Subject: Palletizing robot with gripper

Hello,

We sell packing machinery from a catalogue to food and drinks plants. We want to add a floor-mounted, four-axis palletizing robot arm with its own gripper, and expect to sell 300 a year. It should cost us no more than $28,000 to make, without the control cabinet, which we supply.

The arm must carry 180 kg, gripper included, at 3,150 mm from its vertical axis. It takes rows of cartons off a roller conveyor (50 mm rollers at 75 mm pitch) and lays them on floor pallets. A row is 260 mm deep, up to 1,050 mm long and 200 to 270 mm high, and weighs up to 60 kg. The lids can't bear the contents. Rows must stay level, and lie no more than 15 mm apart on the pallet.

The farthest row lies 2.4 m from the robot's axis, and stacks reach 1.6 m. Conveyor and pallets spread over 300° round the robot, and fork trucks drive in from outside. A quarter turn with full load at full reach may take 3 s. Positions should repeat within ±1 mm.

Ceilings are at 3.5 m. The base bolts to a concrete floor and must stay inside a 1 m square. Arm and gripper together may weigh 1,500 kg. The halls are dusty and sometimes splashed, so we need IP54, and they run two shifts a day.

Some customers will fit their own grippers, so the tool flange must follow ISO 9409-1-200-6-M12. Our cabinet has 400 V servo drives and 24 V brake outputs; plant air is 0.7 MPa. If power or air fails, the arm must stay where it is and the gripper must keep its row.

Regards,
Product management

**Design reasoning**

**1. What the load asks**

The gripper gets a budget of 69 kg. With a 60 kg row that is 129 kg, which leaves 51 kg of the 180 kg for customers' heavier tools.

A quarter turn in 3 s needs 4 × 1.57 / 3² = 0.70 rad/s². I estimate 2,950 kg m² about the waist at full reach, so the waist needs about 2.1 kN m, before friction and the motor's own rotor.

**2. An arm on one foot**

A gantry over pallets at 2.4 m on both sides needs a 4.8 m bridge, with legs where the fork trucks drive. An arm leaves the floor free. Its lengths add up to the reach: 220 + 1,150 + 20 + 1,500 + 260 = 3,150 mm.

To carry a row over a 1.6 m stack at 2.4 m, the forearm rises about 14°. I allow 22°, which puts the highest point at 3.03 m. At 45° it would pass the 3.5 m ceiling.

**3. Links keep the row level**

A driven wrist pitch would hold 180 × 9.81 × 0.26 = 459 N m, more than the 440 N m of the tool drive. A drive of even that size adds about 23 kg at the wrist. Instead, lower arm and rear link carry an elbow frame level, and forearm and levelling rod carry the wrist level. No motor is needed.

**4. Links that don't fold flat**

At full reach the lower arm lies level. A rear link pivoted straight behind it would then lie in line with it and hold nothing. I set its pivot 410 mm back and 250 mm up, so the two stay 250 mm apart there. At the rear limit, −46°, 105 mm remain.

The upper pair is offset 340 mm forward and 255 mm up, and keeps 109 mm at +22°.

The elbow motor sits on its own axis. A crank on the turret, in line with the forearm, would lie flat at full reach in the same way.

**5. Torque at each axis**

Because the frame stays level, the shoulder feels everything beyond it at 1.15 m: (180 + 170 + 65 + 55) kg × 9.81 × 1.15 = 5.3 kN m. Arm and link add about 1.2 kN m. That exceeds the drive's rating, so two 15 kN gas springs push on the rear link.

| Axis | Needs | Rated |
|---|---|---|
| Waist | 2.1 kN m | 3,136 N m |
| Shoulder, with springs | 4,150 N m, with the gripper counted twice as reserve | 5,670 N m |
| Elbow | 235 kg × 9.81 × 1.5 m, plus 0.4 for the forearm = 3.9 kN m | 4,900 N m |
| Tool | about 19 kg m² to turn | 440 N m, or 23 rad/s² |

Waist, shoulder and elbow share one 7.3 kW motor and one cast adapter. That means 900 of each a year, which serves the cost aim.

The waist motor stands beside its axis and drives through gears of 17, 47 and 85 teeth, because a 108 mm cable tube fills the middle. Each mesh has 0.27 mm of backlash. At full reach that gives ±0.19 mm, so the ±1 mm target doesn't call for ground teeth.

**6. Iron near the floor, aluminium far out**

Base, turret, lower arm, rear link and elbow frame are ductile iron. Forearm, rod and wrist are A356-T6. In iron, forearm and rod would add about 100 kg, or 1.1 kN m at the shoulder.

At 300 a year, patterns and cores for sand casting pay and dies do not. The castings therefore have 1.5° of draft on most faces, core windows, and 4 mm of stock on most machined faces.

**7. Pivots that can't spread their forks**

The large pivots run on pairs of 70 × 125 mm taper roller bearings. Their thrust would push the fork's cheeks apart, so the two trunnions meet in the middle and four M12 screws make them one shaft. Grease plugs in both ends allow for two-shift duty.

**8. Overruns that cost a small part**

At full speed the waist holds ½ × 2,950 × 2.27² = 7.6 kJ. A tough 45 mm pin bends to take it, and is then replaced from the turret's deck. Its bend is still to be worked out with the motor's rotor and gears included. Shoulder and elbow meet honeycomb buffers just past their limits.

**9. Gripping a row without its lid**

Suction would hang the contents on the lid. Instead, a clamp presses the row against a lined jaw, and a fork of sixteen tines reaches 65 mm under it. Five millimetres below the roller tops the gap is 45 mm wide, and a tine is 20 mm.

- Two 63 mm air cylinders pull 3.9 kN at 90 mm, which is 353 N m. A 60 kg row swung at full speed and reach pushes back with about 280 N m.
- The row's centre lies beyond the tine tips, so the clamp side carries about 250 N by friction. The tilted panels touch the row first at their lower edge, 290 mm below the hinge, where 353 / 0.29 = 1.2 kN needs a coefficient of 0.21.
- The fork's pivot lies almost over the tines, so the row's weight hardly tries to open it. When it opens 12°, the tips dip only 0.7 mm.
- Only a 4 mm panel with 1.2 mm treads stands between rows.

**10. Lines and the safe state**

The harness rises through the waist tube and follows the rear link and forearm. A rotary union with a slip ring takes air and signals across the tool axis, so nothing winds up there.

Every motor has a brake. Without power the clamp's valves grip and the fork's valve stays put; a non-return valve keeps the air in.

**Making**

- Castings: sand-cast, then milled. Bearing seats that must align are finished together.
- Trunnions, pins, flange and tubes: turned. Gears: hobbed and case-hardened.
- Gripper plates and brackets: laser-cut. Tread panels: punched.
- Bought: motors, cycloidal reducers, bearings, seals, gas springs, cylinders, valves, rotary union.

**Assembly and service**

1. Fit the cable tube to the base. Build reducer and centre gear into the turret, lower it on, and screw it from below.
2. Add idler, adapter, shroud and waist motor.
3. Bolt the shoulder reducer into the lower arm, hang both on the turret, and add the motor.
4. Hang rear link and elbow frame, and tie their trunnions.
5. Add elbow reducer, forearm and motor, then wrist, tool drive and rod.
6. Fit the gas springs empty, and charge them once their caps are tight.
7. Build and hang the gripper, then fit stop pin, brackets, hub cover, harness and box lid.
8. Set the axes' zero with 12 mm gauge pins, and a square at the tool axis. In service, regrease through the plugs; tines come off singly.

**Check against the brief**

- Reach 3,150 mm: met. 180 kg: met on drive torque; the castings are to be checked for fatigue, then load-tested.
- Rows of 60 kg, their sizes and the conveyor: met by geometry and clamp torque; friction to be tested, also endways, where it alone holds against 970 N in a full-speed swing.
- Level rows: met by the links; sag on the clamp side is to be tested. Row spacing: met, about 7 mm, since the panel tilts by 0.8° on a 260 mm row.
- 1.6 m stacks at 2.4 m: met. Sweep: met, 340°.
- Quarter turn in 3 s: met by calculation, within rated torque and speed (60 of 67°/s).
- ±1 mm: to be tested.
- Ceiling: met, 3.03 m. Base: met, about 0.85 × 0.80 m. Its eight M20 anchors must be sized for emergency stops and the buyer's concrete.
- Mass: met. The budget is 1,269 kg; my estimate as drawn is about 1,340 kg, 6% over it but under 1,500 kg.
- IP54: missed as drawn. The battery box has open corners and no gasket; both need sealing before a splash test.
- Two-shift life: not shown; reducer and bearing lives are to be calculated.
- Holding without power or air: to be tested. The shoulder and elbow brakes must be specified for about 20 N m at the motor.
- The tool flange's screws, pilot and dowel, 400 V, 24 V brakes and 0.7 MPa: met. The flange's rim is 230 mm and must grow to the standard's 250 mm.
- $28,000: not costed, which must be done before release. Shared motors and adapters, sand castings, unground gear teeth and the undriven wrist pitch serve it.

Trade-offs and open points:

- The fork opens outward, so rows must be laid toward the last one, with the free side open.
- The elbow's lower limit depends on the shoulder's angle, and the controller must enforce it. A stop to back it up is still to be drawn.
- The forearm's stop sees an estimated 140 MPa at its root, against a yield of 165 MPa. A thin skin in the root's corners may still yield, so the root needs larger corner radii, and inspection after every crushed buffer.
- Two conduit loops flex slightly tighter than usual, at about 72 and 95 mm radius. For two shifts a day they must be made longer.

To change before release: with neither drive nor brake, the shoulder's rear buffer and the elbow's lower one stop only about 85% of top speed, with the motors' rotors counted, before links meet. Both axes must be limited to 80%, from 115 and 120 to 92 and 96°/s, and these stops tested at that with 180 kg; lifting and reaching then take up to a quarter longer. The model doesn't have these lower limits yet.

design.py (build123d, millimetres) builds the pieces and their assembly, and ends with product, the parts list, where each made piece names the folder of its shop programs. Its other words: bodies: what moves as one, the first standing still; joins: how the copies of a body hold; joints: a tree, each at 0 in the pose drawn; loops: pins that close a linkage; couples: gears, screws, belts and cables; order: each copy with the way it comes from, and how far; show: about six seconds of the product at work; stands: false if it is held, hung or bolted down; mounted: what a wall, door or bench holds; carries: the load of its use; yearly: how many are made in a year; spec: the ratings, loads, sizes and flows of such a product; drives: what moves each axis; tools: tool points with their payload; unit: two parts of one bought reducer or screw; harnesses: wires and cables with their ends, holds and runs, cut to length; tolerances: datums, sizes and fits that matter, by piece. Part 1 of 5:

FILE: design.py
"""Four-axis palletizing robot, 180 kg at 3,150 mm, with a clamp-and-fork gripper."""

import math
from contextlib import contextmanager
from functools import cache
from typing import NamedTuple

from build123d import *


# ---------------------------------------------------------------- axes and pose
SHOULDER = Vector(220, 0, 750)  # A2, from the foot of A1
ARM_LENGTH = 1150  # lower arm and rear link
LINK_OFFSET = Vector(-410, 0, 250)  # short side of the lower parallelogram
ELBOW_OFFSET = Vector(20, 0, 265)  # A3, from the lower arm's top pivot
FOREARM_LENGTH = 1500  # forearm and levelling rod
HORN = Vector(340, 0, 255)  # short side of the upper parallelogram
TOOL_OFFSET = Vector(260, 0, -240)  # flange face, from the wrist pivot
LEAN, LIFT = -6.4, 3.5
A1_RANGE, A2_RANGE, A3_RANGE, A4_RANGE = (-170, 170), (-46, 95), (-110, 22), (-360, 360)
# Mastering: a gauge pin passes two reamed holes across A1 at 0 and across A2 and A3 at these angles. At A4 = 0 a square on the flange touches two pins.
A2_MASTER, A3_MASTER, GAUGE_D, GAUGE_ANGLE = -35, -50, 12, 45

UP, DOWN = Vector(0, 0, 1), Vector(0, 0, -1)
NEAR, FAR = Vector(0, -1, 0), Vector(0, 1, 0)
FRONT, BACK = Vector(1, 0, 0), Vector(-1, 0, 0)
ORIGIN, BOTH = Vector(0, 0, 0), (1, -1)

# ---------------------------------------------------------------- shop sizes
DRAFT = 1.5
STOCK, REAM_STOCK = 4, 0.3  # left on a casting's machined faces, and in a hole for the reamer
PITCH = {3: 0.5, 4: 0.7, 5: 0.8, 6: 1, 8: 1.25, 10: 1.5, 12: 1.75, 16: 2, 20: 1.5, 24: 3}  # M20 has a fine pitch
CLEAR = {3: 3.4, 4: 4.5, 5: 5.5, 6: 6.6, 8: 9, 10: 11, 12: 13.5, 16: 17.5, 20: 22}
HEAD = {3: 5.5, 4: 7, 5: 8.5, 6: 10, 8: 13, 10: 16, 12: 18, 16: 24, 20: 30}  # ISO 4762
PILOT_PLAY, MILLED_PLAY = 0.06, 0.15  # come off a spigot in a bored and in a milled seat
DRIVE_PLAY = 0.02  # comes off the spigots of motor, adapter and reducer, whose seats are gauged to H7: all three leave a motor within 0.03 of its reducer's axis
PRESS, SLIDE = 0.02, 0.01  # a bearing's outer ring is tight in its bore; its inner ring slides on, so that it can be set
IRON_PRESS, ALLOY_PRESS = {125: 0.05, 68: 0.03}, {125: 0.09, 68: 0.06}  # by a cup's diameter; aluminium is warmed to take its cups, and grips them up to 100 C
GREASE_PLUG = (12, 1.5, 10)  # DIN 906, a taper thread in a parallel port: size, pitch, length
SHIM_T = 1  # picked at assembly, in steps of 0.05, to preload a pair of taper roller bearings
CORD, GLAND = 3, 2.3  # every O-ring, and the depth of its seat
LIP, SEAL_GRIP = 1.2, 0.3  # a shaft seal's interference on its shaft and in its bore

# ---------------------------------------------------------------- forked pivots and eyes
LUG_R, LUG_HALF, FORK_HALF, CHEEK_HALF = 80, 55, 58, 87
LUG_BEARING = (70, 125, 26.25)  # taper roller bearing 30214
LUG_SHOULDER, LUG_BORE, LUG_SEAL = 15, 114, 12
TRUNNION_D, TRUNNION_T, TRUNNION_PILOT, TRUNNION_PCD, TRUNNION_SCREWS = 146, 14, 90, 120, 10
# A fork's two trunnions meet in the middle and are screwed together as one shaft, which holds the cheeks against the bearings' thrust.
TIE_SCREWS = (12, 4, 44)  # size, count, circle
EYE_R, EYE_HALF, EYE_STANDOFF = 45, 28, 33
EYE_BEARING = (40, 68, 19)  # taper roller bearing 32008
EYE_SHOULDER, EYE_BORE, EYE_SEAL = 3, 62, 5
EYE_CAP_D, EYE_CAP_T, EYE_PIN_SEAT = 52, 13, 30
CAP_SPIGOT = (26, 4)  # centres the cap on its pin, and so in its seal
ARM_Y, WRIST_Y, ROD_Y, SPRING_Y = -85, -25, -133, 170  # middle planes


class Motor(NamedTuple):
    """A flange-mounted AC servo with brake and encoder."""

    square: float
    long: float
    flange: float
    pilot: float
    screws: tuple  # size, count, circle
    shaft: tuple  # diameter, length
    key: tuple  # DIN 6885: width, height, depth in the shaft, length
    side: int  # which way along x its sockets face


BIG_MOTOR = Motor(176, 200, 20, 114.3, (12, 4, 200), (35, 79), (10, 8, 5, 36), -1)
SMALL_MOTOR = Motor(130, 160, 13, 110, (8, 4, 145), (22, 48), (6, 6, 3.5, 25), 1)


class Reducer(NamedTuple):
    """A two-stage cycloidal reducer. Heights run from the seating face of its case toward its output face."""

    flange: float
    thick: float
    pilot: float
    back: float
    output: float
    carrier: float
    bore: float
    case_screws: tuple  # size, count, circle
    carrier_screws: tuple
    ring: float  # bore of the O-ring on the output face


WAIST_GEAR = Reducer(440, 45, 380, 21, 80, 320, 138, (16, 20, 412), (16, 12, 260), 160)  # size 320C
SHOULDER_GEAR = Reducer(395, 32, 345, 70, 60, 300, 46, (12, 24, 371), (16, 16, 268), 229)  # size 700N
ELBOW_GEAR = Reducer(325, 32, 280, 68, 60, 250, 46, (12, 24, 304), (16, 18, 210), 160)  # size 500N
TOOL_GEAR = Reducer(222, 25, 182, 14, 48, 150, 57, (8, 16, 204), (10, 8, 100), 66)  # size 50C
CASE_SPIGOT, MOTOR_SPIGOT = 13, 4
SEAL_LEDGE = 8  # width of the floor under a case's O-ring, and depth of the bore that makes its inner edge

# ---------------------------------------------------------------- drives
ADAPTER_D, ADAPTER_T, ADAPTER_HIGH, ADAPTER_PILOT, ADAPTER_PCD = 280, 18, 140, 220, 254
ADAPTER_SEAL, ADAPTER_SEAL_Z, ADAPTER_RING = (60, 80, 10), 110, 229
WAIST_MODULE, PINION_TEETH, IDLER_TEETH, CENTRE_TEETH = 3, 17, 47, 85
TOOL_MODULE, TOOL_PINION_TEETH, TOOL_CENTRE_TEETH = 1.5, 36, 96
WAIST_RATIO, SHOULDER_RATIO, ELBOW_RATIO, TOOL_RATIO = 35.61, 203.52, 192.75, 32.54  # input to carrier
# A mesh has 0.09 modules of backlash. It bears 0.37 (A1) and 0.19 mm (A4) of radial error, where quench and seats bring 0.2 and 0.11; at full reach A1 has 0.19 mm of play each way.
BACKLASH = 0.045  # of the module, off each gear
LOBE_ANGLE = -105  # where the waist motor stands on the turret
IDLER_R = WAIST_MODULE * (CENTRE_TEETH + IDLER_TEETH) / 2
PINION_R = IDLER_R + WAIST_MODULE * (IDLER_TEETH + PINION_TEETH) / 2
TOOL_PINION_R = TOOL_MODULE * (TOOL_PINION_TEETH + TOOL_CENTRE_TEETH) / 2

# ---------------------------------------------------------------- base and turret
FOOT, FOOT_T, SOLE, ANCHOR = 700, 42, 3, (225, 305)
BASE_R, BASE_STEP, NECK_R, BASE_SEAT = 305, 150, 236, 215
PANEL_X, PANEL_Z, BOX_Y, BOX_PORT = -470, 80, -330, Vector(-100, -330, 112)
HOLE_ROW_R, LIFTING_R = 275, 375
# A1 stops on a tough pin that bends and is then renewed: at 12.9 kNm, 34 degrees of bend take the 7.6 kJ of full speed, load and reach.
STOP_ANGLE, STOP_R, STOP_TOP, STOP_HALF = -105, 295, 230, 27
# It drops in from the turret's deck, and a set screw holds it by its neck. A bent one is sawn off under the boss, and its stub drawn out upward.
STOP_PIN_D, STOP_PIN_LONG, STOP_PIN_SEAT, STOP_PIN_Z = 45, 244, 110, 298
STOP_PIN_TOP, STOP_PIN_NECK = 442, (36, 18, 34)  # the neck's diameter, and its ends from the top
SKIRT_Z, TURRET_SEAT, GEAR_FLOOR, GEAR_Z, GEAR_WIDE, DECK = 245, 295, 350, 358, 30, 452
WAIST_TUBE, WAIST_SEAL = (108, 120), (120, 150, 12)
WAIST_BEARING, TOOL_BEARING = (140, 151, 175, 18), (55, 60.5, 72, 9)  # 61828 and 61811 over the centre gears: bore, inner ring, outside, width
GEAR_CEILING, TUBE_SEAT, DRUM_DRAFT = 422, 18, 1.2
COLLAR_R, COLLAR_TOP, CAP_Z, CAP_DEEP = 72, 478, 472, 32  # a cap on the cable tube laps over a collar on the deck, and keeps dust and water off the seal
HUB_FACE, EAR_R, EAR_RIM, EAR_BACK = -48, 215, -44, 55
SPRING_FOOT, SPRING_HEAD = Vector(-215, 0, 848), Vector(480, 0, 128)  # on the turret; on the rear link
SPRING_FOOT_SWELL, SPRING_FOOT_BRIDGE = 8, 46  # the turret's bosses thicken toward its tail, and run through its hollow as one tube
SPRING_RANGE = (555, 655)  # pin to pin
SPRING_D, SPRING_ROD, SPRING_TUBE, SPRING_NECK = 88, 45, 290, 75

# ---------------------------------------------------------------- elbow, forearm and wrist
BARREL_R, BARREL_NEAR, BARREL_FAR, FRAME_PARTING = 178, -140, 45, -44
ELBOW_MOTOR_SEAT, ELBOW_SEAT = -108, -8
FOREARM_FACE, FOREARM_BACK, FOREARM_SKEW = 48, 198, 5.5
COVER_D, COVER_PCD = 300, 278
WRIST_R, WRIST_DECK, WRIST_CEILING, WRIST_SEAT = 116, -85, -106, -160
TOOL_TUBE, TOOL_SEAL = (38, 45), (45, 60, 7)
V_RING = (45, 55, 7)  # VA-45 as fitted: it turns with the tube, and its lip shuts the gap over the seal
# A swivel on the tube's top takes air and signals across A4, so that no line is twisted.
SWIVEL_Z, SWIVEL_D, SWIVEL_HIGH, SWIVEL_COLLAR, SWIVEL_ARM = -57, 56, 70, (60, 20), 46
FLANGE_D, FLANGE_PCD, FLANGE_PILOT = 230, 200, 125  # screws, pilot and dowel of ISO 9409-1-200-6-M12


class Stop(NamedTuple):
    """A dog on a link, with a crush buffer on each side that meets a lug just past an end of the axis' range."""

    angle: float
    inner: float
    outer: float
    half: float  # of its width at y = 0
    draft: float  # positive if it narrows toward the far side
    pad: float  # its buffers' width along the radius


# The buffers' honeycomb crushes at a steady 40 MPa for 21 mm, and is then renewed. Before any link meets another, A2's take 1.5 kJ
# (132 kN or 33 kNm over 11.5 mm) and A3's 1.35 kJ (110 kN or 24 kNm over 12.2 mm); at full speed, links and load bring 1.3 and 1.15 kJ.
SHOULDER_STOP, ELBOW_STOP = Stop(-26, 219, 278, 32, DRAFT, 50), Stop(80, 174, 264, 33, -7, 42)
OVERRUN, BUFFER_LONG, BUFFER_HIGH, BUFFER_SCREW, BUFFER_BACK = 0.5, 70, 35, 22, 5

# ---------------------------------------------------------------- gripper, from the flange face
SPACER_T, TOP_T, PLATE_T, LEVER_T = 20, 10, 12, 20
TOP_UNDER = -SPACER_T - TOP_T
TOP_HALF, TOP_NEAR, TOP_FAR = 312, -262, 278
JAW_HALF, JAW_FACE, JAW_TOP, JAW_BOTTOM, LEDGE_Z = 600, -180, -130, -246, -233
JAW_PIVOT, FORK_PIVOT = Vector(0, -282, -110), Vector(0, 60, -110)  # the fork hangs over its tines, so that they draw out level
LEVER_X, CLEVIS_GAP, PIVOT_D, BUSH_D, BUSH_FLANGE = 280, 36, 16, 22, 7.5
GUSSET_X, RIB_X, SHELF_HALF, WEB_END = (142, 342), 130, 352, 244
PANEL_MIDDLE, PANEL_HALF, PANEL_TOP, PANEL_BOTTOM, PANEL_T = 311, 289, -198, -400, 4
PANEL_HOLE, PANEL_PITCH, PANEL_HOLE_Z, TREAD_PITCH, TREAD = 48, 91, -357, 30, (21, 5, 1.2)
FIXED_HALF, FIXED_FACE, FIXED_BOTTOM, LINING_T, LINING_TOP = 595, 105, -531, 5, -250
ARCH_D, ARCH_X, ARCH_Z, EYELET_Z = 54, (76, 228, 380, 456, 532), -496, -390
TINES, TINE_PITCH, TINE_WIDE, TINE_T, TINE_REACH, TINE_UNDER, TINE_SCREW_Z, TINE_BACK = 16, 75, 20, 5, 100, -551, -492, 135
# One cylinder pulls beside each lever of the clamp. At 0.7 MPa they shut it with 353 Nm; a 60 kg row, swung at full speed and reach, pushes it open with 280 Nm.
# The panels open 33 mm to pick a row. Rows are laid with the panels toward the last row and the fork toward the free side: the fork opens, and the clamp is only vented.
CLAMP_CYLINDER_X, CLAMP_CYLINDER_Z, FORK_CYLINDER_Y, CROSSBAR_WIDE, CROSSBAR_T = 230, -200, 200, 60, 25
CLAMP_STROKE, FORK_STROKE, CLAMP_RANGE, FORK_RANGE = 15, 30, (-2, 6.4), (0, 12)  # each range ends with its cylinder's stroke
CYLINDER_BORE, CYLINDER_ROD, CYLINDER_SQUARE, CYLINDER_ENDS, CYLINDER_DEAD = 63, 20, 77, (32, 81), 161  # its ends and front pin from the rear pin, less the stroke
FOOT_HIGH, FOOT_T_BASE, FOOT_BASE, FOOT_HOLES, ROD_EYE = 45, 10, (76, 54), (56, 36), (42, 21)  # the mounts of a 63 bore: 16 mm pins, four M8, ISO 8139 eye
LAND_STOCK, PIN_D, PIN_LONG = 1, 6, 20  # left by the laser on an edge that is milled; the dowels of cheeks and shelf

# ---------------------------------------------------------------- sheet work
BRACKET_T, BOX_T, SOCKET_PLATE_T, COVER_T, SHROUD_WALL = 8, 2, 6, 8, 2.2
BOX_ENDS, BOX_LOW, BOX_HIGH, BOX_DEEP = (-400, 0), 72, 170, 120
BOX_GROMMET, RIB_GROMMET = (30, 24, BOX_T), (26, 16, PLATE_T)  # hole, bore, wall
SHROUD_R, SHROUD_SHOULDER, SHROUD_HIGH, SHROUD_SCREW, SHROUD_LIFT = 152, 88, 172, 128, 20
CELLS, HOLDER_PEG = [(-35, y) for y in (20, 0, -20)], (23.25, 6)  # AA holders on the board
BOARD_SIZE, BOARD_HOLES, BOARD_AT = (150, 70), (140, 60), Vector(-285, -342, 121)

# Sections along a link: x, near side, far side, lower edge, upper edge, width and height of the bevels along the upper edge.
ARM_ROWS = [
    (0, -182, -52, -184, 150, 22, 26), (100, -185, -52, -191, 138, 22, 22), (240, -178, -50, -188, 80, 20, 14),
    (380, -165, -41, -179, 16, 18, 8), (540, -153, -34, -167, -6, 18, 8), (720, -149, -28, -156, 0, 18, 8),
    (860, -153, -20, -148, 15, 18, 16), (980, -163, -8, -139, 37, 18, 16), (1060, -169, -2, -129, 56, 18, 16),
    (1150, -170, 0, -76, 72, 18, 16)]
FOREARM_ROWS = [
    (40, 54, 188, -166, 168, 30, 40), (150, 52, 192, -160, 196, 44, 170), (260, 50, 194, -98, 212, 40, 190),
    (380, 28, 192, -48, 204, 48, 130), (530, 15, 182, -36, 180, 47, 90), (830, -14, 146, -38, 128, 46, 44),
    (1110, -48, 96, -56, 90, 30, 20), (1330, -72, 42, -70, 64, 18, 16), (1410, -77, 28, -74, 58, 16, 16),
    (1500, -78, 27, -74, 58, 16, 16)]
ARM_STEP = 8  # along the lower arm's lower edge
ARM_WALL, FOREARM_WALL = 13, 12

# ---------------------------------------------------------------- places that follow from the sizes
ARM = Pos(SHOULDER) * Rot(0, LEAN - 90, 0)
LINK_FOOT = SHOULDER + LINK_OFFSET
LINK = Pos(LINK_FOOT) * Rot(0, LEAN - 90, 0)
ARM_TOP = (ARM * Pos(ARM_LENGTH, 0, 0)).position
ELBOW = ARM_TOP + ELBOW_OFFSET
FOREARM = Pos(ELBOW) * Rot(0, -LIFT, 0)
WRIST = (FOREARM * Pos(FOREARM_LENGTH, 0, 0)).position
TOOL = WRIST + TOOL_OFFSET
LOBE, GAUGE_SIDE = FRONT.rotate(Axis.Z, LOBE_ANGLE), FRONT.rotate(Axis.Z, GAUGE_ANGLE)


# ================================================================ sketches and bodies
def facing(at, out, across=None):
    """The place at a point whose z points along out."""
    return Plane(Vector(at), x_dir=across or (FAR if abs(Vector(out).X) > 0.001 else FRONT), z_dir=out).location


def circle(at, out, d, count, start=0.0):
    """Points evenly spaced on a bolt circle."""
    return [(facing(at, out) * Rot(0, 0, start + 360 * k / count) * Pos(d / 2, 0, 0)).position for k in range(count)]


def polar(r, angle, y):
    """A point round the y axis, at an angle from x toward z."""
    return Vector(r, y, 0).rotate(Axis.Y, -angle)


def shifted(points, by):
    return [p + by for p in points]


def corners(points):
    """A closed outline through (u, v) or (u, v, radius)."""
    spots, ends, edges = [Vector(p[0], p[1]) for p in points], [], []
    for k, (point, spot) in enumerate(zip(points, spots)):
        if len(point) < 3 or not point[2]:
            ends.append((spot,))
            continue
        a, b = (spots[k - 1] - spot).normalized(), (spots[(k + 1) % len(spots)] - spot).normalized()
        half = math.acos(a.dot(b)) / 2
        run = point[2] / math.tan(half)
        ends.append((spot + a * run, spot + (a + b).normalized() * (point[2] / math.sin(half) - point[2]), spot + b * run))
    for here, there in zip(ends, ends[1:] + ends[:1]):
        edges += [Edge.make_three_point_arc(*here)] if len(here) == 3 else []
        edges.append(Edge.make_line(here[-1], there[0]))
    return Wire(edges)


def belt(wheels):
    """An outline drawn taut, anticlockwise, round circles (u, v, radius). A bare radius between two makes a hollow that touches both."""
    wheels = list(wheels)
    for k, r in enumerate(wheels):
        if not isinstance(r, tuple):
            a, b = wheels[k - 1], wheels[(k + 1) % len(wheels)]
            span, reach = math.dist(a[:2], b[:2]), a[2] + r
            way = math.atan2(b[1] - a[1], b[0] - a[0]) - math.acos((span**2 + reach**2 - (b[2] + r) ** 2) / (2 * span * reach))
            wheels[k] = (a[0] + reach * math.cos(way), a[1] + reach * math.sin(way), -r)
    ways = [math.atan2(b[1] - a[1], b[0] - a[0]) - math.acos(round((a[2] - b[2]) / math.dist(a[:2], b[:2]), 12))
            for a, b in zip(wheels, wheels[1:] + wheels[:1])]
    on = lambda wheel, way: Vector(wheel[0] + wheel[2] * math.cos(way), wheel[1] + wheel[2] * math.sin(way))
    edges = []
    for k, wheel in enumerate(wheels):
        wrap = (ways[k] - ways[k - 1]) % math.copysign(math.tau, wheel[2])
        edges.append(Edge.make_three_point_arc(*(on(wheel, ways[k - 1] + wrap * f) for f in (0, 0.5, 1))))
        leaves, meets = on(wheel, ways[k]), on(wheels[(k + 1) % len(wheels)], ways[k])
        edges += [Edge.make_line(leaves, meets)] if (meets - leaves).length > 0.001 else []
    return Wire(edges)


def oblong(u0, u1, v0, v1, r):
    return corners([(u0, v0, r), (u1, v0, r), (u1, v1, r), (u0, v1, r)])


def turned(profile, at=ORIGIN, out=UP):
    """A solid of revolution from corners (radius, height) or (radius, height, round)."""
    with BuildPart() as solid:
        with BuildSketch(Plane.XZ):
            add(Face(corners(profile)))
        revolve(axis=Axis.Z)
    return facing(at, out) * solid.part.solid()


def drafted(outline, low, parting, high, edge=0, plane=Plane.XY, draft=DRAFT):
    """An outline drawn from the parting plane to both its faces with draft, and its edges rounded."""
    with BuildPart() as solid:
        for end in (low, high):
            if end != parting:
                face = plane.offset(parting) * Face(outline)
                way = plane.z_dir * math.copysign(1, end - parting)
                extrude(face if face.normal_at().dot(way) > 0 else -face, amount=abs(end - parting), taper=draft)
                if edge:
                    fillet(solid.faces().sort_by(Axis(ORIGIN, way))[-1].edges(), edge)
    return solid.part.solid()


def slab(outline, near, parting, far, edge=0, draft=DRAFT):
    """The same for an outline in x and z that is drawn along y."""
    return drafted(outline, -far, -parting, -near, edge, Plane.XZ, draft)


def boss(at, r, near, parting, far, edge=4):
    """A round, drafted boss along y."""
    slope = math.tan(math.radians(DRAFT))
    rim = [(r - slope * (parting - near), near, edge), (r, parting), (r - slope * (far - parting), far, edge)]
    return turned([(0, near), *rim, (0, far)], (at.X, 0, at.Z), FAR)


def spring_boss(at, root, swell=0):
    """The pair of bosses that carry the gas springs' pins, blended into faces `root` from the middle."""
    end = SPRING_Y - EYE_STANDOFF + STOCK
    half = [(35 + swell, root - 4), (28 + swell + (end - root) / 50, root + 6, 12), (28, end, 1), (0, end)]
    return turned([*((r, -y, *rest) for r, y, *rest in half[::-1]), (37 + swell, 0), *half], at, FAR)


def cored(at, d, near, parting, far):
    """A cast hole along y, narrowest at the parting, that leaves stock for a bore of d."""
    slope = math.tan(math.radians(DRAFT))
    r = d / 2 - STOCK - slope * max(parting - near, far - parting)
    rim = [(r + slope * (parting - near), near), (r, parting), (r + slope * (far - parting), far)]
    return turned([(0, near), *rim, (0, far)], (at.X, 0, at.Z), FAR)


def eased(rows, count=16):
    """Rows at even steps, on curves that pass through the given ones and never overshoot them."""
    rates = [[(v - u) / (b[0] - a[0]) for u, v in zip(a, b)] for a, b in zip(rows, rows[1:])]
    slopes = [rates[0], *([2 * p * q / (p + q) if p * q > 0 else 0 for p, q in zip(a, b)] for a, b in zip(rates, rates[1:])), rates[-1]]
    out = []
    for i in range(count):
        x = rows[0][0] + (rows[-1][0] - rows[0][0]) * i / (count - 1)
        k = max(j for j in range(len(rows) - 1) if rows[j][0] <= x)
        h = rows[k + 1][0] - rows[k][0]
        t = (x - rows[k][0]) / h
        out.append([(1 + 2 * t) * (1 - t) ** 2 * a + t * (1 - t) ** 2 * h * p + t * t * (3 - 2 * t) * b + t * t * (t - 1) * h * q
                    for a, b, p, q in zip(rows[k], rows[k + 1], slopes[k], slopes[k + 1])])
    return out


def beam(rows, parting, skew=0.0, wall=0, step=0, end=None):
    """A link lofted through its rows, crowned along the parting line for draft; with a wall, the room inside it."""
    rows, sections = eased(rows), []
    rows = [*rows[:-2], [end, *rows[-2][1:]]] if end else rows
    for k, (x, y0, y1, z0, z1, wide, high) in enumerate(rows):
        before, after = rows[max(k - 1, 0)], rows[min(k + 1, len(rows) - 1)]
        low, top = (wall * math.hypot(1, (after[i] - before[i]) / (after[0] - before[0])) for i in (3, 4))
        mid = (y0 + y1) / 2 if wall else parting - x * math.tan(math.radians(skew))
        y0, y1, z0, z1, bevel = y0 + wall, y1 - wall, z0 + low, z1 - top, math.hypot(wide, high)
        wide, high, r = wide - wall * (1 - (bevel - wide) / high), high - wall * (1 - (bevel - high) / wide), 14 - 0.6 * wall
        keel = parting + wall / 2 if step else mid  # the room follows a step, so that the wall stays even
        fall = lambda y, crown=mid: abs(y - crown) * math.tan(math.radians(2 * DRAFT + skew / 3))
        under = [(y0, z0 + fall(y0, keel) + step, r), *([(keel - step, z0 + step), (keel - 2, z0 + 0.2)] if step else []), (keel, z0), (y1, z0 + fall(y1, keel), r)]
        section = corners([*under, (y1, z1 - high, r), (y1 - wide, z1 - fall(y1 - wide), r / 2),
                           (mid, z1), (y0 + wide, z1 - fall(y0 + wide), r / 2), (y0, z1 - high, r)])
        sections.append(Plane.YZ.offset(x) * section)
    return Solid.make_loft(sections)


def tiers(levels, ruled=True):
    """A solid lofted upward through (height, outline)."""
    return Solid.make_loft([Pos(0, 0, z) * outline for z, outline in levels], ruled)


def dog_half(stop, y):
    return stop.half - y * math.tan(math.radians(stop.draft))


def dog(stop, near, parting, far, r):
    half = dog_half(stop, parting)
    return Rot(0, -stop.angle, 0) * slab(oblong(stop.inner, stop.outer, -half, half, r), near, parting, far, 2, abs(stop.draft))


def buffer_places(stop):
    """Where the two buffers sit on a dog."""
    return [Rot(0, -stop.angle, 0) * facing(((stop.inner + stop.outer) / 2, 0, side * stop.half), (UP * side).rotate(Axis.X, -side * stop.draft)) for side in BOTH]


def lug_outline(stop, link_angle, side, parting, root):
    """The lug that a dog meets when its link overruns an angle upward (side 1) or downward (-1). Its back slopes to `root`."""
    face = dog_half(stop, parting) + BUFFER_HIGH / math.cos(math.radians(stop.draft))
    points = [(root[0], face), (stop.outer, face), (stop.outer, face + 33), root]
    return Rot(0, 0, stop.angle + link_angle + side * OVERRUN) * corners([(u, side * v) for u, v in points])


# ================================================================ machined features
class Seat(NamedTuple):
    """A round face or bore. Its floor lies at `at`, and it is cut from `deep` above, along `out`."""

    name: str
    at: Vector
    out: Vector
    d: float
    deep: float
    opening: float = 0  # what is open already
    lead_in: float = 0  # a fit has one
    spigot: float = 0  # what is left standing in the middle

    def cutters(self):
        r, c = self.d / 2, self.lead_in
        mouth = [(r, self.deep - c), (r + c, self.deep)] if c else [(r, self.deep)]
        return [turned([(self.spigot / 2, 0), (r, 0), *mouth, (self.spigot / 2, self.deep)], self.at, self.out)]


class Holes(NamedTuple):
    """Like holes whose mouths lie at `points`: "drill", "tap", "ream", "bore" for a fit too large to ream, or "spot" for a flat-bottomed counterbore."""

    name: str
    points: list
    out: Vector
    kind: str
    d: float
    deep: float
    in_jig: bool = False  # made in a drill jig, after milling
    fine: float = 0  # a fine thread's pitch

    @property
    def pitch(self):
        return self.fine or PITCH.get(self.d)

    def cutters(self):
        profile = [(0, 0), (self.d / 2, 0), (self.d / 2, -self.deep), (0, -self.deep)]
        if self.kind == "tap":
            r, bottom = (self.d - self.pitch) / 2, -self.deep - 3 * self.pitch
            profile[-1:] = [(r, -self.deep), (r, bottom), (0, bottom)]
        if self.kind == "bore":  # a large drill leaves its point
            r = (self.d - REAM_STOCK) / 2
            profile[-1:] = [(r, -self.deep), (0, -self.deep - r * math.tan(math.radians(31)))]
        hole = turned(profile)
        return [Plane(Vector(point), z_dir=self.out).location * hole for point in self.points]


def machine(features):
    """Cuts seats and holes in the part being built."""
    if features:
        add([cutter for feature in features for cutter in feature.cutters()], mode=Mode.SUBTRACT)


def bolts(at, out, screws):
    """The points of a reducer's screw circle, half a pitch off the x axis."""
    return circle(at, out, screws[2], screws[1], 180 / screws[1])


def lug_seats(middle, press=IRON_PRESS, cast_hole=LUG_BORE - 16):
    """A lug's two faces and bearing seats, with the shoulder between them."""
    return [seat for out in (NEAR, FAR) for seat in (
        Seat("lug face", middle + out * LUG_HALF, out, 2 * LUG_R + 8, STOCK, cast_hole),
        Seat("bearing seat", middle + out * LUG_SHOULDER, out, LUG_BEARING[1] - press[LUG_BEARING[1]], LUG_HALF - LUG_SHOULDER, cast_hole, 1),
        Seat("shoulder bore", middle - out, out, LUG_BORE, LUG_SHOULDER + 1, cast_hole))]


def fork_seats(middle):
    """A fork's two trunnion seats."""
    return [seat for out in (NEAR, FAR) for seat in (
        Seat("cheek face", middle + out * CHEEK_HALF, out, 2 * LUG_R + 8, STOCK + 1, TRUNNION_PILOT - 16),
        Seat("trunnion bore", middle + out * (FORK_HALF - 1), out, TRUNNION_PILOT, CHEEK_HALF - FORK_HALF + 1, TRUNNION_PILOT - 16, 1),
        Holes("trunnion screws", circle(middle + out * CHEEK_HALF, out, TRUNNION_PCD, TRUNNION_SCREWS), out, "tap", 8, 18))]


def eye_seats(middle, press=IRON_PRESS):
    """An eye's two faces and bearing seats."""
    return [seat for out in (NEAR, FAR) for seat in (
        Seat("eye face", middle + out * EYE_HALF, out, 2 * EYE_R + 4, STOCK + 1, EYE_BORE - 12),
        Seat("bearing seat", middle + out * EYE_SHOULDER, out, EYE_BEARING[1] - press[EYE_BEARING[1]], EYE_HALF - EYE_SHOULDER, EYE_BORE - 12, 0.8),
        Seat("shoulder bore", middle - out, out, EYE_BORE, EYE_SHOULDER + 1, EYE_BORE - 12))]


def pin_seats(face, out, land=2 * EYE_R + 8, stock=STOCK + 1):
    """The seat of an eye pin, with the thread for its screw."""
    return [Seat("pin face", face, out, land, stock),
            Seat("pin seat", face - out * (EYE_PIN_SEAT + 1), out, EYE_BEARING[0], EYE_PIN_SEAT + 1, 0, 1),
            Holes("pin screw", [face - out * (EYE_PIN_SEAT + 1)], out, "tap", 12, 28)]


def grease_port(at, out, wall, in_jig=True, way=8):
    """A tapped port that leads into a grease chamber."""
    return [Holes("grease plug", [at], out, "tap", GREASE_PLUG[0], GREASE_PLUG[2], in_jig, GREASE_PLUG[1]), Holes("grease way", [at], out, "drill", way, wall, in_jig)]


def gauge_hole(at, out, deep):
    return Holes("mastering hole", [at], out, "ream", GAUGE_D, deep, True)


def buffer_holes(stop):
    return [Holes("buffer screws", [(place * Pos(0, side * BUFFER_SCREW)).position for side in BOTH], place.z_axis.direction, "tap", 6, 13, True) for place in buffer_places(stop)]


def centre_bearing_seat(shoulder, bearing, cast_hole):
    return Seat("centre bearing seat", shoulder, DOWN, bearing[2] - PRESS, bearing[3], cast_hole, 0.5)


def ledge_core(gear):
    """The radius of the cast hole inside the ledge for a case's O-ring."""
    return gear.pilot / 2 - SEAL_LEDGE - STOCK


def pilot_seats(gear, face, out, deep=SEAL_LEDGE):
    """The bore for a reducer's spigot, whose end squeezes an O-ring on a ledge that is machined to its inner edge."""
    floor = face - out * (CASE_SPIGOT + GLAND)
    return [Seat("reducer pilot", floor, out, gear.pilot, CASE_SPIGOT + GLAND, 2 * ledge_core(gear), 1),
            Seat("ledge bore", floor - out * deep, out, gear.pilot - 2 * SEAL_LEDGE, deep, 2 * ledge_core(gear))]


def ring_seat(gear, face, out, opening=0):
    """The counterbore for the O-ring on a reducer's output face, inside its screws."""
    return Seat("O-ring seat", face - out * GLAND, out, gear.ring + 2 * CORD, GLAND, opening)


def adapter_seats(face, out, wall, stock):
    """The seat of a motor adapter."""
    return [Seat("adapter face", face, out, ADAPTER_D + 6, stock, ADAPTER_PILOT - 16),
            Seat("adapter bore", face - out * wall, out, ADAPTER_PILOT, wall, ADAPTER_PILOT - 16, 1),
            Holes("adapter screws", circle(face, out, ADAPTER_PCD, 8, 22.5), out, "tap", 10, 15)]


# ================================================================ base
ANCHORS = [Vector(i * a, j * b, FOOT_T) for a, b in (ANCHOR, ANCHOR[::-1]) for i in (1, -1) for j in (1, -1)]
PANEL_SCREWS = [Vector(PANEL_X, y, PANEL_Z + z) for y in (-140, 140) for z in (-40, 40)]
BOX_SCREWS = [BOX_PORT + Vector(x, 0, z) for x in (-58, 58) for z in (-18, 18)]
EARTH_SCREW = Vector(PANEL_X + 45, 142, BASE_STEP - 6)
BASE_PORT, BASE_DRAIN = (Vector(0, NECK_R - 19, 198), FAR), WAIST_TUBE[1] / 2 + 14  # old grease leaves under the reducer
WAIST_GAUGE = GAUGE_SIDE * 249 + UP * (SKIRT_Z - 9), (UP.rotate(Axis.Y, 30)).rotate(Axis.Z, GAUGE_ANGLE)
BASE_SCREWS = bolts(UP * (BASE_SEAT - 35), DOWN, WAIST_GEAR.carrier_screws)
BASE_CUTS = [
    *(Seat("foot", Vector(i, j, 0) * sum(ANCHOR) / 2, DOWN, 200, STOCK) for i in (1, -1) for j in (1, -1)),
    *(Seat("spot face", p, DOWN, 30, STOCK) for p in BASE_SCREWS),
    Seat("reducer seat", UP * BASE_SEAT, UP, WAIST_GEAR.carrier, 8, 90, 1),
    ring_seat(WAIST_GEAR, UP * BASE_SEAT, UP, 90),
    Seat("tube seat", UP * (BASE_SEAT - TUBE_SEAT), UP, WAIST_TUBE[1], TUBE_SEAT - GLAND, 90, 1),
    Holes("reducer screws", bolts(UP * BASE_SEAT, UP, WAIST_GEAR.carrier_screws), UP, "drill", CLEAR[16], 36, True),
    *(Seat("anchor spot face", p, UP, 42, 3) for p in ANCHORS),
    Holes("anchor holes", ANCHORS, UP, "drill", CLEAR[20], FOOT_T + 1, True),
    Holes("eye bolt threads", circle(UP * (FOOT_T + 2), UP, 2 * LIFTING_R, 4, 45), UP, "tap", 24, FOOT_T + 9, True),  # four slings lift the folded robot
    *grease_port(*BASE_PORT, BASE_PORT[0].Y - BASE_DRAIN + 3.5, way=GREASE_PLUG[0] - GREASE_PLUG[1]),
    Holes("grease drain", [Vector(0, BASE_DRAIN, BASE_SEAT - GLAND)], UP, "drill", 6, 14, True),
    gauge_hole(WAIST_GAUGE[0] + WAIST_GAUGE[1] * 4, WAIST_GAUGE[1], 22),
    Seat("earth spot face", EARTH_SCREW, UP, 32, 2),
    Holes("earth screw", [EARTH_SCREW], UP, "tap", 8, 17, True),
    Holes("plate screws", PANEL_SCREWS, BACK, "tap", 6, 14, True),
    Holes("box screws", BOX_SCREWS, NEAR, "tap", 6, 14, True),
    Holes("range stop holes", [FRONT.rotate(Axis.Z, a) * HOLE_ROW_R + UP * (BASE_STEP + 6) for a in range(-75, 136, 15) if a != GAUGE_ANGLE], UP, "tap", 10, 30, True)]


@cache
def base_body():
    with BuildPart() as body:
        half, cut = FOOT / 2, FOOT / 2 - 105
        foot = [(half, -cut), (half, cut), (cut, half), (-cut, half), (-half, cut), (-half, -cut), (-cut, -half), (cut, -half)]
        add(drafted(corners([(x, y, 40) for x, y in foot]), SOLE, SOLE, FOOT_T + 2, 6))
        with PolarLocations(0, 4):
            add(drafted(belt([(*ANCHOR, 38), (*ANCHOR[::-1], 38)]), -STOCK, SOLE, SOLE))
        add(turned([(0, SOLE), (BASE_R + 6, SOLE), (BASE_R, BASE_STEP, 16), (NECK_R + 3, BASE_STEP + 8, 12), (NECK_R, SKIRT_Z - 7, 3),
                    (NECK_R - 12, SKIRT_Z - 7, 3), (NECK_R - 14, BASE_SEAT + 8, 4), (0, BASE_SEAT + 8)]))
        add(drafted(oblong(PANEL_X - 20, -200, -170, 170, 12), SOLE, SOLE, BASE_STEP - 4, 8))  # connector housing
        add(drafted(oblong(BOX_PORT.X - 76, BOX_PORT.X + 76, BOX_Y - 12, -200, 7), 10, 10, BASE_STEP - 2, 5))  # pad of the battery box
        with Locations(Rot(0, 0, STOP_ANGLE)):  # stop lug
            add(tiers([(BASE_STEP - 20, oblong(200, 284, -112, 112, 10)), (STOP_TOP - 36, oblong(224, 282, -62, 62, 10))]))
            add(drafted(oblong(228, STOP_R + 30, -STOP_HALF, STOP_HALF, 7), BASE_STEP - 10, BASE_STEP - 10, STOP_TOP, 3))
        add(drafted(oblong(-16, 16, BASE_PORT[0].Y - 1.5, NECK_R + 20, 5), BASE_PORT[0].Z - 11, SKIRT_Z, SKIRT_Z), mode=Mode.SUBTRACT)  # notch for the drain plug
        with Locations(Rot(0, 0, GAUGE_ANGLE)):  # mastering block
            add(tiers([(BASE_STEP - 10, oblong(226, 298, -22, 22, 5)), (190, oblong(227, 290, -20, 20, 5)), (196, oblong(228, 264, -19, 19, 5)), (SKIRT_Z - 9, oblong(229, 262, -17, 17, 5))]))
    return body.part


@cache
def base_room():
    with BuildPart() as room:
        add(turned([(0, -60), (BASE_R - 16, -60), (BASE_R - 14, SOLE), (BASE_R - 18, BASE_STEP - 16, 12), (NECK_R - 16, BASE_STEP - 10, 16),
                    (NECK_R - 22, BASE_SEAT - 38, 12), (50, BASE_SEAT - 38, 12), (50, BASE_SEAT + 8), (48, BASE_SEAT + 60), (0, BASE_SEAT + 60)]))
        add(drafted(oblong(PANEL_X - 30, -200, -124, 124, 10), 22, 22, BASE_STEP - 22, 8))
        add(drafted(oblong(PANEL_X - 70, PANEL_X, -185, 185, 3), SOLE, SOLE, BASE_STEP + 6, draft=0))  # these two leave flat faces for plate and box
        add(drafted(oblong(BOX_PORT.X - 84, BOX_PORT.X + 84, BOX_Y - 12.5, BOX_Y, 3), FOOT_T + 2, FOOT_T + 2, BASE_STEP + 6, draft=0))
        add(turned([(0, -130), (22, -130), (22, 6), (0, 6)], BOX_PORT, NEAR))
        add(drafted(oblong(BOX_PORT.X - 60, BOX_PORT.X + 60, BOX_Y + 22, -200, 12), 20, 20, BASE_STEP - 20, 6))
        add(Rot(0, 0, STOP_ANGLE) * drafted(oblong(180, 262, -50, 50, 12), BASE_STEP - 30, BASE_STEP - 30, BASE_STEP + 12, 6))
    return room.part


def make_base():
    with BuildPart() as base:
        add(base_body())
        add(base_room(), mode=Mode.SUBTRACT)
        machine(BASE_CUTS)
    return base.part


# ================================================================ turret
WAIST_MOTOR = LOBE * PINION_R + UP * DECK
IDLER = LOBE * IDLER_R + UP * GEAR_FLOOR
CARRIER_FACE = SHOULDER + FAR * (HUB_FACE + SHOULDER_GEAR.output)
PINION_FOOT = LOBE * PINION_R + UP * (GEAR_FLOOR - 15)
STOP_PIN = FRONT.rotate(Axis.Z, STOP_ANGLE + 180) * STOP_R + UP * STOP_PIN_Z
STOP_SCREW = STOP_PIN + UP * (STOP_PIN_TOP - STOP_PIN_Z - STOP_PIN_NECK[1] - 5), FAR  # on the pin's axis
WAIST_BEARING_TOP = UP * (GEAR_CEILING - 2)
SHOULDER_GAUGE = 240, 133  # radius and angle on the turret
DECK_CLIPS = [(UP * (DECK + 14) + Vector(10, y, 0).rotate(Axis.X, lean), UP.rotate(Axis.X, lean), NEAR.rotate(Axis.X, lean))
              for y, lean in ((-94, DRUM_DRAFT), (190, -DRUM_DRAFT))]
WEB_HALF = 29
TURRET_BRACKET_SCREWS = [Vector(x, -WEB_HALF, z) for x, z in ((-135, 800), (-85, 780))]
TURRET_PORTS = [(Vector(-120, 150, DECK + 11), UP), (Vector(-30, 271, 365), FAR)]  # vent, and inlet at the grease level
TURRET_CUTS = [
    *(hole for port in TURRET_PORTS for hole in grease_port(*port, 55)),
    Seat("plug face", *TURRET_PORTS[1], 40, 16),
    Seat("reducer face", UP * TURRET_SEAT, DOWN, WAIST_GEAR.flange + 4, STOCK + 1, 2 * ledge_core(WAIST_GEAR)),
    *pilot_seats(WAIST_GEAR, UP * TURRET_SEAT, DOWN),
    Holes("reducer screws", bolts(UP * TURRET_SEAT, DOWN, WAIST_GEAR.case_screws), DOWN, "tap", 16, 28, True),
    Holes("stop pin seat", [STOP_PIN], DOWN, "bore", STOP_PIN_D, STOP_PIN_SEAT),
    Seat("stop pin mouth", STOP_PIN + UP * (STOP_PIN_SEAT - 2), UP, STOP_PIN_D + 1, DECK + 12 - STOP_PIN_Z - STOP_PIN_SEAT),
    Holes("stop pin screw", [STOP_SCREW[0] + FAR * 43], FAR, "tap", 10, 26, True),
    Holes("transport bracket screws", [Vector(x, 400, DECK + 6) for x in (102, 144)], UP, "drill", CLEAR[12], 22, True),
    gauge_hole(WAIST_GAUGE[0] + WAIST_GAUGE[1] * 52, WAIST_GAUGE[1], 44),
    gauge_hole(SHOULDER + polar(*SHOULDER_GAUGE, 40), FAR, 81),
    centre_bearing_seat(WAIST_BEARING_TOP, WAIST_BEARING, 166),
    Seat("tube seal seat", UP * (GEAR_CEILING + WAIST_SEAL[2]), DOWN, WAIST_SEAL[1], WAIST_SEAL[2], 120, 1),
    Seat("shroud face", WAIST_MOTOR, UP, 316, 12, ADAPTER_PILOT - 16),
    *adapter_seats(WAIST_MOTOR, UP, DECK - GEAR_CEILING + STOCK, 0)[1:],  # the bore runs right through into the gear pocket
    Seat("idler land", IDLER, UP, 28, STOCK),
    Holes("idler pin seat", [IDLER], UP, "ream", 20, 21),  # in one set-up with the motor's and the pinion's seats
    Seat("pinion bearing seat", PINION_FOOT, UP, 52 - PRESS, 18, 0, 0.5),
    Seat("bearing relief", PINION_FOOT + DOWN * 2, UP, 44, 2),
    *(Holes("clip screw", [at], out, "tap", 6, 14, True) for at, out, _ in DECK_CLIPS),
    Holes("bracket screws", TURRET_BRACKET_SCREWS, NEAR, "tap", 8, 20),
    Seat("carrier seat", CARRIER_FACE, NEAR, SHOULDER_GEAR.carrier, CARRIER_FACE.Y + 1, ADAPTER_PILOT - 16, 1),
    ring_seat(SHOULDER_GEAR, CARRIER_FACE, NEAR, ADAPTER_PILOT - 16),
    *adapter_seats(SHOULDER + FAR * EAR_BACK, FAR, EAR_BACK - CARRIER_FACE.Y + 1, STOCK + 1),
    Holes("counterbores", bolts(SHOULDER + FAR * EAR_BACK, FAR, SHOULDER_GEAR.carrier_screws), FAR, "spot", 26, 17),
    Holes("carrier screws", bolts(SHOULDER + FAR * (EAR_BACK - 17), FAR, SHOULDER_GEAR.carrier_screws), FAR, "drill", CLEAR[16], 27, True),
    *lug_seats(LINK_FOOT),
    *(seat for out in (NEAR, FAR) for seat in pin_seats(SPRING_FOOT + out * (SPRING_Y - EYE_STANDOFF), out))]

@cache
def turret_body():
    lobe = lambda centre, tip: belt([(0, 0, centre), (WAIST_MOTOR.X, WAIST_MOTOR.Y, tip)])
    with BuildPart() as body:
        add(turned([(0, SKIRT_Z - 10), (252, SKIRT_Z - 10), (264, SKIRT_Z + 14, 20), (286, DECK - 4, 14), (262, DECK + 20), (0, DECK + 20)]))
        add(tiers([(294, lobe(190, 50)), (304, lobe(205, 78)), (326, lobe(212, 90)), (334, lobe(228, 112)), (362, lobe(236, 126)),
                   (376, lobe(256, 145)), (388, lobe(262, 150)), (DECK - 2, lobe(266, 154)), (DECK + 19, lobe(252, 140))]))  # stepped gear case
        add(slab(oblong(-320, 320, SKIRT_Z, DECK + 14, 0), -460, 0, 320, draft=DRUM_DRAFT), mode=Mode.INTERSECT)
        add(tiers([(z, oblong(x0, x1, y0, y1, r)) for z, x0, x1, y0, y1, r in eased(
            [(420, 70, 268, -165, 165, 95), (465, 88, 292, -112, 125, 85), (520, 92, 335, -39, 78, 50), (620, 90, 378, -30, 50, 30)], 8)], False))
        add(boss(SHOULDER, EAR_R, EAR_RIM, 0, EAR_BACK - 4, 6))
        add(boss(SHOULDER, ADAPTER_D / 2 + 2, -10, 0, EAR_BACK + STOCK, 2))
        add(slab(belt([(LINK_FOOT.X, LINK_FOOT.Z, LUG_R - 3), (SPRING_FOOT.X, SPRING_FOOT.Z, 58), (-70, 640, -90), (150, 720, 120),
                       (42, 918, 28), (10, 1090, -140)]), -WEB_HALF, 0, WEB_HALF, 10))
        add(drafted(belt([(0, 0, 250), (STOP_PIN.X, STOP_PIN.Y, 43)]), SKIRT_Z, SKIRT_Z, DECK, draft=0)
            & slab(oblong(-320, 320, STOP_PIN_Z - 5, DECK, 0), -340, 0, 340, draft=DRUM_DRAFT))  # boss of the stop pin
        add(turned([(0, DECK), (COLLAR_R, DECK), (COLLAR_R, COLLAR_TOP + 2), (0, COLLAR_TOP + 2)])
            & slab(oblong(-100, 100, DECK - 10, COLLAR_TOP, 0), -100, 0, 100, draft=DRUM_DRAFT))  # collar round the cable tube
        add(slab(oblong(78, 168, DECK - 18, DECK + 9, 9), 200, 200, 430, 2))  # lug for the transport bracket
        add(slab(oblong(168, 212, SKIRT_Z + 5, SKIRT_Z + 32, 5), 140, 140, 208, 2))  # mastering tab
        for a2, side in zip(A2_RANGE, BOTH):
            add(Pos(SHOULDER) * slab(lug_outline(SHOULDER_STOP, 90 - a2, side, 0, (115, 175)), -40, 0, 40, 3))
        add(boss(LINK_FOOT, LUG_R, -LUG_HALF - 3, 0, LUG_HALF + 3))
        add(spring_boss(SPRING_FOOT, WEB_HALF, SPRING_FOOT_SWELL))
        add(turned([(0, -60), (208, -60), (207, EAR_RIM), (202, EAR_RIM), (200.5, -1, 2), (0, -1)], SHOULDER, FAR), mode=Mode.SUBTRACT)
        add(cored(SHOULDER, ADAPTER_PILOT, -10, 0, 70), mode=Mode.SUBTRACT)
        add(cored(LINK_FOOT, LUG_BORE, -60, 0, 60), mode=Mode.SUBTRACT)
    return body.part


@cache
def turret_room():
    ledge, back = ledge_core(WAIST_GEAR), SPRING_FOOT.X + SPRING_FOOT_BRIDGE
    with BuildPart() as room:
        add(turned([(0, SKIRT_Z - 70), (241, SKIRT_Z - 60), (241, TURRET_SEAT - STOCK, 8), (ledge, TURRET_SEAT - STOCK), (ledge, TURRET_SEAT + 44, 6),
                    (246, TURRET_SEAT + 48, 12), (258, GEAR_CEILING, 12), (64, GEAR_CEILING), (64, DECK + 50), (0, DECK + 54)]))
        with Locations(Rot(0, 0, LOBE_ANGLE)):  # the idler's shelf, and the gear pocket over it
            add(drafted(belt([(IDLER_R, 0, 36), (PINION_R, 0, 70)]), TURRET_SEAT + 26, GEAR_FLOOR + 3, GEAR_FLOOR + 3), mode=Mode.SUBTRACT)
            add(drafted(belt([(IDLER_R, 0, 84), (PINION_R, 0, 100)]), GEAR_FLOOR + 3, GEAR_CEILING - 1, GEAR_CEILING - 1, 8))
            add(drafted(belt([(0, 0, 238), (PINION_R, 0, 128)]), GEAR_Z + 26, GEAR_CEILING - 2, GEAR_CEILING - 2, 8))
            add(drafted(belt([(238, -70, 18), (238, 70, 18)]), GEAR_FLOOR - 18, GEAR_Z + 30, GEAR_Z + 30, 6))
        add(turned([(83, -3), (106, -3), (102, WAIST_BEARING[3], 3), (83, WAIST_BEARING[3])], WAIST_BEARING_TOP, DOWN), mode=Mode.SUBTRACT)  # boss of the centre gear's bearing
        add(turned([(0, GEAR_CEILING - 20), (106, GEAR_CEILING - 20, 4), (106, DECK + 50), (0, DECK + 56)], LOBE * PINION_R))
        add(tiers([(GEAR_CEILING - 10, oblong(112, 232, -70, 80, 50)), (DECK + 20, oblong(124, 250, -56, 76, 46)), (DECK + 66, oblong(118, 305, -8, 54, 24)),
                   (DECK + 122, oblong(122, 335, 16, 38, 9))]))
        add(slab(corners([(back, 916, 20), (back, 825, 20), (-200, 800, 10), (-225, 715, 10), (-165, 695, 10), (-140, 778, 10), (-10, 738, 15), (10, 895, 20), (-100, 925, 20)]),
                 -13, 0, 13, 5))  # hollow of the tail, open below
        add(boss(SPRING_FOOT, 17, -62, 0, 62, 8))
        add(Pos(SPRING_FOOT) * slab(oblong(0, SPRING_FOOT_BRIDGE + 10, -11, 11, 5), -11, 0, 11, 3))  # carries the bosses' core
    return room.part


def make_turret():
    with BuildPart() as turret:
        add(turret_body())
        add(turret_room(), mode=Mode.SUBTRACT)
        machine(TURRET_CUTS)
    return turret.part


# ================================================================ lower arm
ARM_END = Vector(ARM_LENGTH, ARM_Y, 0)
HUB_PLUG = Vector(-108, -178, 8)
ARM_CUTS = [
    Seat("reducer face", FAR * HUB_FACE, FAR, 2 * EAR_R + 10, STOCK + 1, 2 * ledge_core(SHOULDER_GEAR)),
    *pilot_seats(SHOULDER_GEAR, FAR * HUB_FACE, FAR, 18),
    Holes("reducer screws", bolts(FAR * HUB_FACE, FAR, SHOULDER_GEAR.case_screws), FAR, "tap", 12, 22),
    *grease_port(HUB_PLUG, NEAR, 22),
    *buffer_holes(SHOULDER_STOP),
    gauge_hole(polar(SHOULDER_GAUGE[0], SHOULDER_GAUGE[1] - 90 + A2_MASTER, HUB_FACE), FAR, 20),
    *fork_seats(ARM_END)]


@cache
def lower_arm_body():
    with BuildPart() as body:
        add(beam(ARM_ROWS, ARM_Y, step=ARM_STEP))
        add(turned([(0, -190), (146, -190, 10), (192, -140, 40), (195, ARM_Y - 8), (200, ARM_Y - 3), (200.5, ARM_Y), (199, HUB_FACE + STOCK), (0, HUB_FACE + STOCK)], ORIGIN, FAR))
        add(turned([(0, -200), (138, -200), (126, HUB_PLUG.Y, 6), (26, HUB_PLUG.Y, 6), (18, -187, 5), (0, -187)], ORIGIN, FAR), mode=Mode.SUBTRACT)
        for side in (1, -1):  # two pads in the hub's dish
            add(slab(belt([(side * 32, side * 96, 22), (side * 40, side * 120, 22)]), -188, -172, -172, 3, 10))
        add(dog(SHOULDER_STOP, ARM_Y, ARM_Y, 38, 6))
        add(slab(belt([(ARM_LENGTH, 0, 60), (1005, 12, 8), 130, (1066, -96, 8)]), ARM_Y - CHEEK_HALF + 1, ARM_Y, ARM_Y + CHEEK_HALF - 1, 2))
        add(boss(ARM_END, LUG_R, ARM_Y - CHEEK_HALF - STOCK, ARM_Y, ARM_Y + CHEEK_HALF + STOCK))
        add(cored(ARM_END, TRUNNION_PILOT, ARM_Y - 95, ARM_Y, ARM_Y + 95), mode=Mode.SUBTRACT)
    return body.part


@cache
def lower_arm_fork():
    return slab(corners([(1058, -190), (1300, -190), (1300, 150), (985, 150), (985, 10, 30), (1058, -50, 30)]), ARM_Y - FORK_HALF, ARM_Y, ARM_Y + FORK_HALF)


@cache
def lower_arm_room():
    ledge = ledge_core(SHOULDER_GEAR)
    with BuildPart() as room:
        add(beam([(x, max(y0, ARM_Y - 68) if x > 700 else y0, min(y1, ARM_Y + 68), *rest) for x, y0, y1, *rest in ARM_ROWS[1:]], ARM_Y, wall=ARM_WALL, step=ARM_STEP))
        add(turned([(0, -190), (180, -190), (180, ARM_Y - 3, 8), (204, ARM_Y - 3, 10), (250, HUB_FACE), (0, HUB_FACE)], ORIGIN, FAR),
            mode=Mode.SUBTRACT)  # the wall that keeps the grease in the hub, and the ring for the reducer's screws
        add(dog(SHOULDER_STOP, -180, ARM_Y, HUB_FACE, 8), mode=Mode.SUBTRACT)  # the dog ties both walls
        add(slab(belt([(330, -68, 34), (390, -72, 34)]), ARM_Y, ARM_Y, 30))  # core window in the far face
        add(turned([(0, -160), (130, -160, 10), (168, -122, 10), (168, HUB_FACE - 34), (ledge, HUB_FACE - 26), (ledge, HUB_FACE + STOCK),
                    (ledge - 3, HUB_FACE + 60), (0, HUB_FACE + 60)], ORIGIN, FAR))
        add(lower_arm_fork())
    return room.part


def make_lower_arm():
    with BuildPart() as arm:
        add(lower_arm_body())
        add(lower_arm_room(), mode=Mode.SUBTRACT)
        machine(ARM_CUTS)
    return arm.part


# ================================================================ rear link
LINK_END = FRONT * ARM_LENGTH
LINK_HALF = CHEEK_HALF - 1
LOW_BRACKET_SCREWS = [Vector(x, -LINK_HALF, z) for x, z in ((240, 82), (330, 98))]
HIGH_BRACKET_SCREWS = [Vector(x, -LINK_HALF, 25) for x in (945, 985)]
LINK_CUTS = [
    *fork_seats(ORIGIN), *fork_seats(LINK_END),
    *(seat for out in (NEAR, FAR) for seat in pin_seats(SPRING_HEAD + out * (SPRING_Y - EYE_STANDOFF), out)),
    Holes("bracket screws", LOW_BRACKET_SCREWS + HIGH_BRACKET_SCREWS, NEAR, "tap", 8, 15)]


@cache
def rear_link_body():
    with BuildPart() as body:
        add(slab(belt([(0, 0, LUG_R), (350, -420, -447), (420, -2375, -2400), (ARM_LENGTH, 0, LUG_R + 1), 500, (470, -1160, 1300), 300]),
                 -LINK_HALF, 0, LINK_HALF, 8))
        for end in (ORIGIN, LINK_END):
            add(boss(end, LUG_R - 4, -CHEEK_HALF - STOCK, 0, CHEEK_HALF + STOCK, 2))
            add(cored(end, TRUNNION_PILOT, -95, 0, 95), mode=Mode.SUBTRACT)
        add(spring_boss(SPRING_HEAD, LINK_HALF))
    return body.part


def rear_link_print():
    return slab(oblong(-140, ARM_LENGTH + 140, -140, 240, 20), -FORK_HALF, 0, FORK_HALF)


@cache
def rear_link_room():
    """All between the two flanges but the web, its two cross ribs and the spring boss."""
    web = [(104, 68, 5), (110, 10, 8), (240, 26, 6), (240, 88, 14), (480, 124, 1100), (925, 34, 12), (925, -20, 6), (945, -23, 6),
           (945, 48, 6), (480, 143, 1100), (220, 103, 10), (220, 43, 8), (128, 32, 8), (124, 71, 5)]
    with BuildPart() as room:
        add(rear_link_print())
        with BuildSketch(Plane.XZ):
            add(Face(corners(web)))
            with Locations((SPRING_HEAD.X, SPRING_HEAD.Z)):
                Circle(27)
        extrude(amount=FORK_HALF + 1, both=True, mode=Mode.SUBTRACT)
    return room.part


def make_rear_link():
    with BuildPart() as link:
        add(rear_link_body())
        add(rear_link_room(), mode=Mode.SUBTRACT)
        machine(LINK_CUTS)
    return link.part


# ================================================================ elbow frame
FRAME_FOOT = -ELBOW_OFFSET + FAR * ARM_Y
FRAME_TAIL = LINK_OFFSET - ELBOW_OFFSET
HORN_FACE = HORN + FAR * (ROD_Y + EYE_STANDOFF)
TAIL_HALF = 48
FRAME_BRACKET_SCREWS = [Vector(x, -TAIL_HALF, z) for x, z in ((-215, 55), (-285, 45))]
ELBOW_GAUGE = 208, -55  # radius and angle on the frame
FRAME_CUTS = [
    gauge_hole(polar(*ELBOW_GAUGE, -112), NEAR, 154),
    Holes("zero mark", [Vector(BARREL_R - 1, 28, 0)], FRONT, "drill", 8, 4, True),
    *adapter_seats(FAR * ELBOW_MOTOR_SEAT, NEAR, 30, STOCK + 1),
    Seat("reducer face", FAR * ELBOW_SEAT, FAR, ELBOW_GEAR.flange + 3, STOCK + 1, 2 * ledge_core(ELBOW_GEAR)),
    *pilot_seats(ELBOW_GEAR, FAR * ELBOW_SEAT, FAR, 19),
    Holes("reducer screws", bolts(FAR * ELBOW_SEAT, FAR, ELBOW_GEAR.case_screws), FAR, "tap", 12, 22),
    *lug_seats(FRAME_FOOT), *lug_seats(FRAME_TAIL), *pin_seats(HORN_FACE, NEAR),
    Holes("bracket screws", FRAME_BRACKET_SCREWS, NEAR, "tap", 8, 15)]


def pin_dimple():
    return turned([(0, -26), (13, -26, 4), (16, 16), (0, 16)], HORN_FACE, NEAR)


@cache
def elbow_frame_body():
    mid = FRAME_PARTING
    with BuildPart() as body:
        add(boss(ORIGIN, BARREL_R, BARREL_NEAR, mid, BARREL_FAR, 5))
        add(slab(belt([(0, 0, 168), 420, (HORN.X, HORN.Z, EYE_R)]), HORN_FACE.Y + 2, mid, mid, 8))
        add(slab(belt([(40, 158, 14), (262, 250, 12)]), -122, mid, mid, 5))  # rib along the horn
        add(boss(HORN, EYE_R - 4, HORN_FACE.Y - STOCK, mid, mid + 5, 2))
        add(pin_dimple(), mode=Mode.SUBTRACT)
        add(slab(belt([(0, 0, 160), 150, (FRAME_FOOT.X, FRAME_FOOT.Z, LUG_R + 2), 300]), ARM_Y - LUG_HALF + 3, mid, ARM_Y + LUG_HALF - 2, 6))
        add(boss(FRAME_FOOT, LUG_R - 3, ARM_Y - LUG_HALF - 3, mid, ARM_Y + LUG_HALF + 3, 2))
        add(slab(belt([(0, 0, 150), 600, (FRAME_TAIL.X, FRAME_TAIL.Z, LUG_R - 3), 300]), -TAIL_HALF, mid, TAIL_HALF - 6, 6))
        add(boss(FRAME_TAIL, LUG_R + 1, -LUG_HALF - 3, mid, LUG_HALF + 3))
        for a3, side, near in zip(A3_RANGE, BOTH, (-112, -60)):
            lug = lug_outline(ELBOW_STOP, a3, -side, mid, (108, 127))
            add([slab(lug, near, mid, mid, 3), slab(lug, mid, mid, BARREL_FAR - 5, 2, -ELBOW_STOP.draft)])
        add(slab(belt([(-232, -2, 52), (-300, -8, 42)]), -18, 50, 50, 8, 4), mode=Mode.SUBTRACT)  # pocket in the far side
        add(turned([(0, -150), (156, -150), (148, ELBOW_MOTOR_SEAT - STOCK, 4), (106, ELBOW_MOTOR_SEAT - STOCK), (105, -79), (0, -79)], ORIGIN, FAR), mode=Mode.SUBTRACT)
        add(cored(FRAME_FOOT, LUG_BORE, -150, mid, -20), mode=Mode.SUBTRACT)
        add(cored(FRAME_TAIL, LUG_BORE, -60, mid, 60), mode=Mode.SUBTRACT)
    return body.part
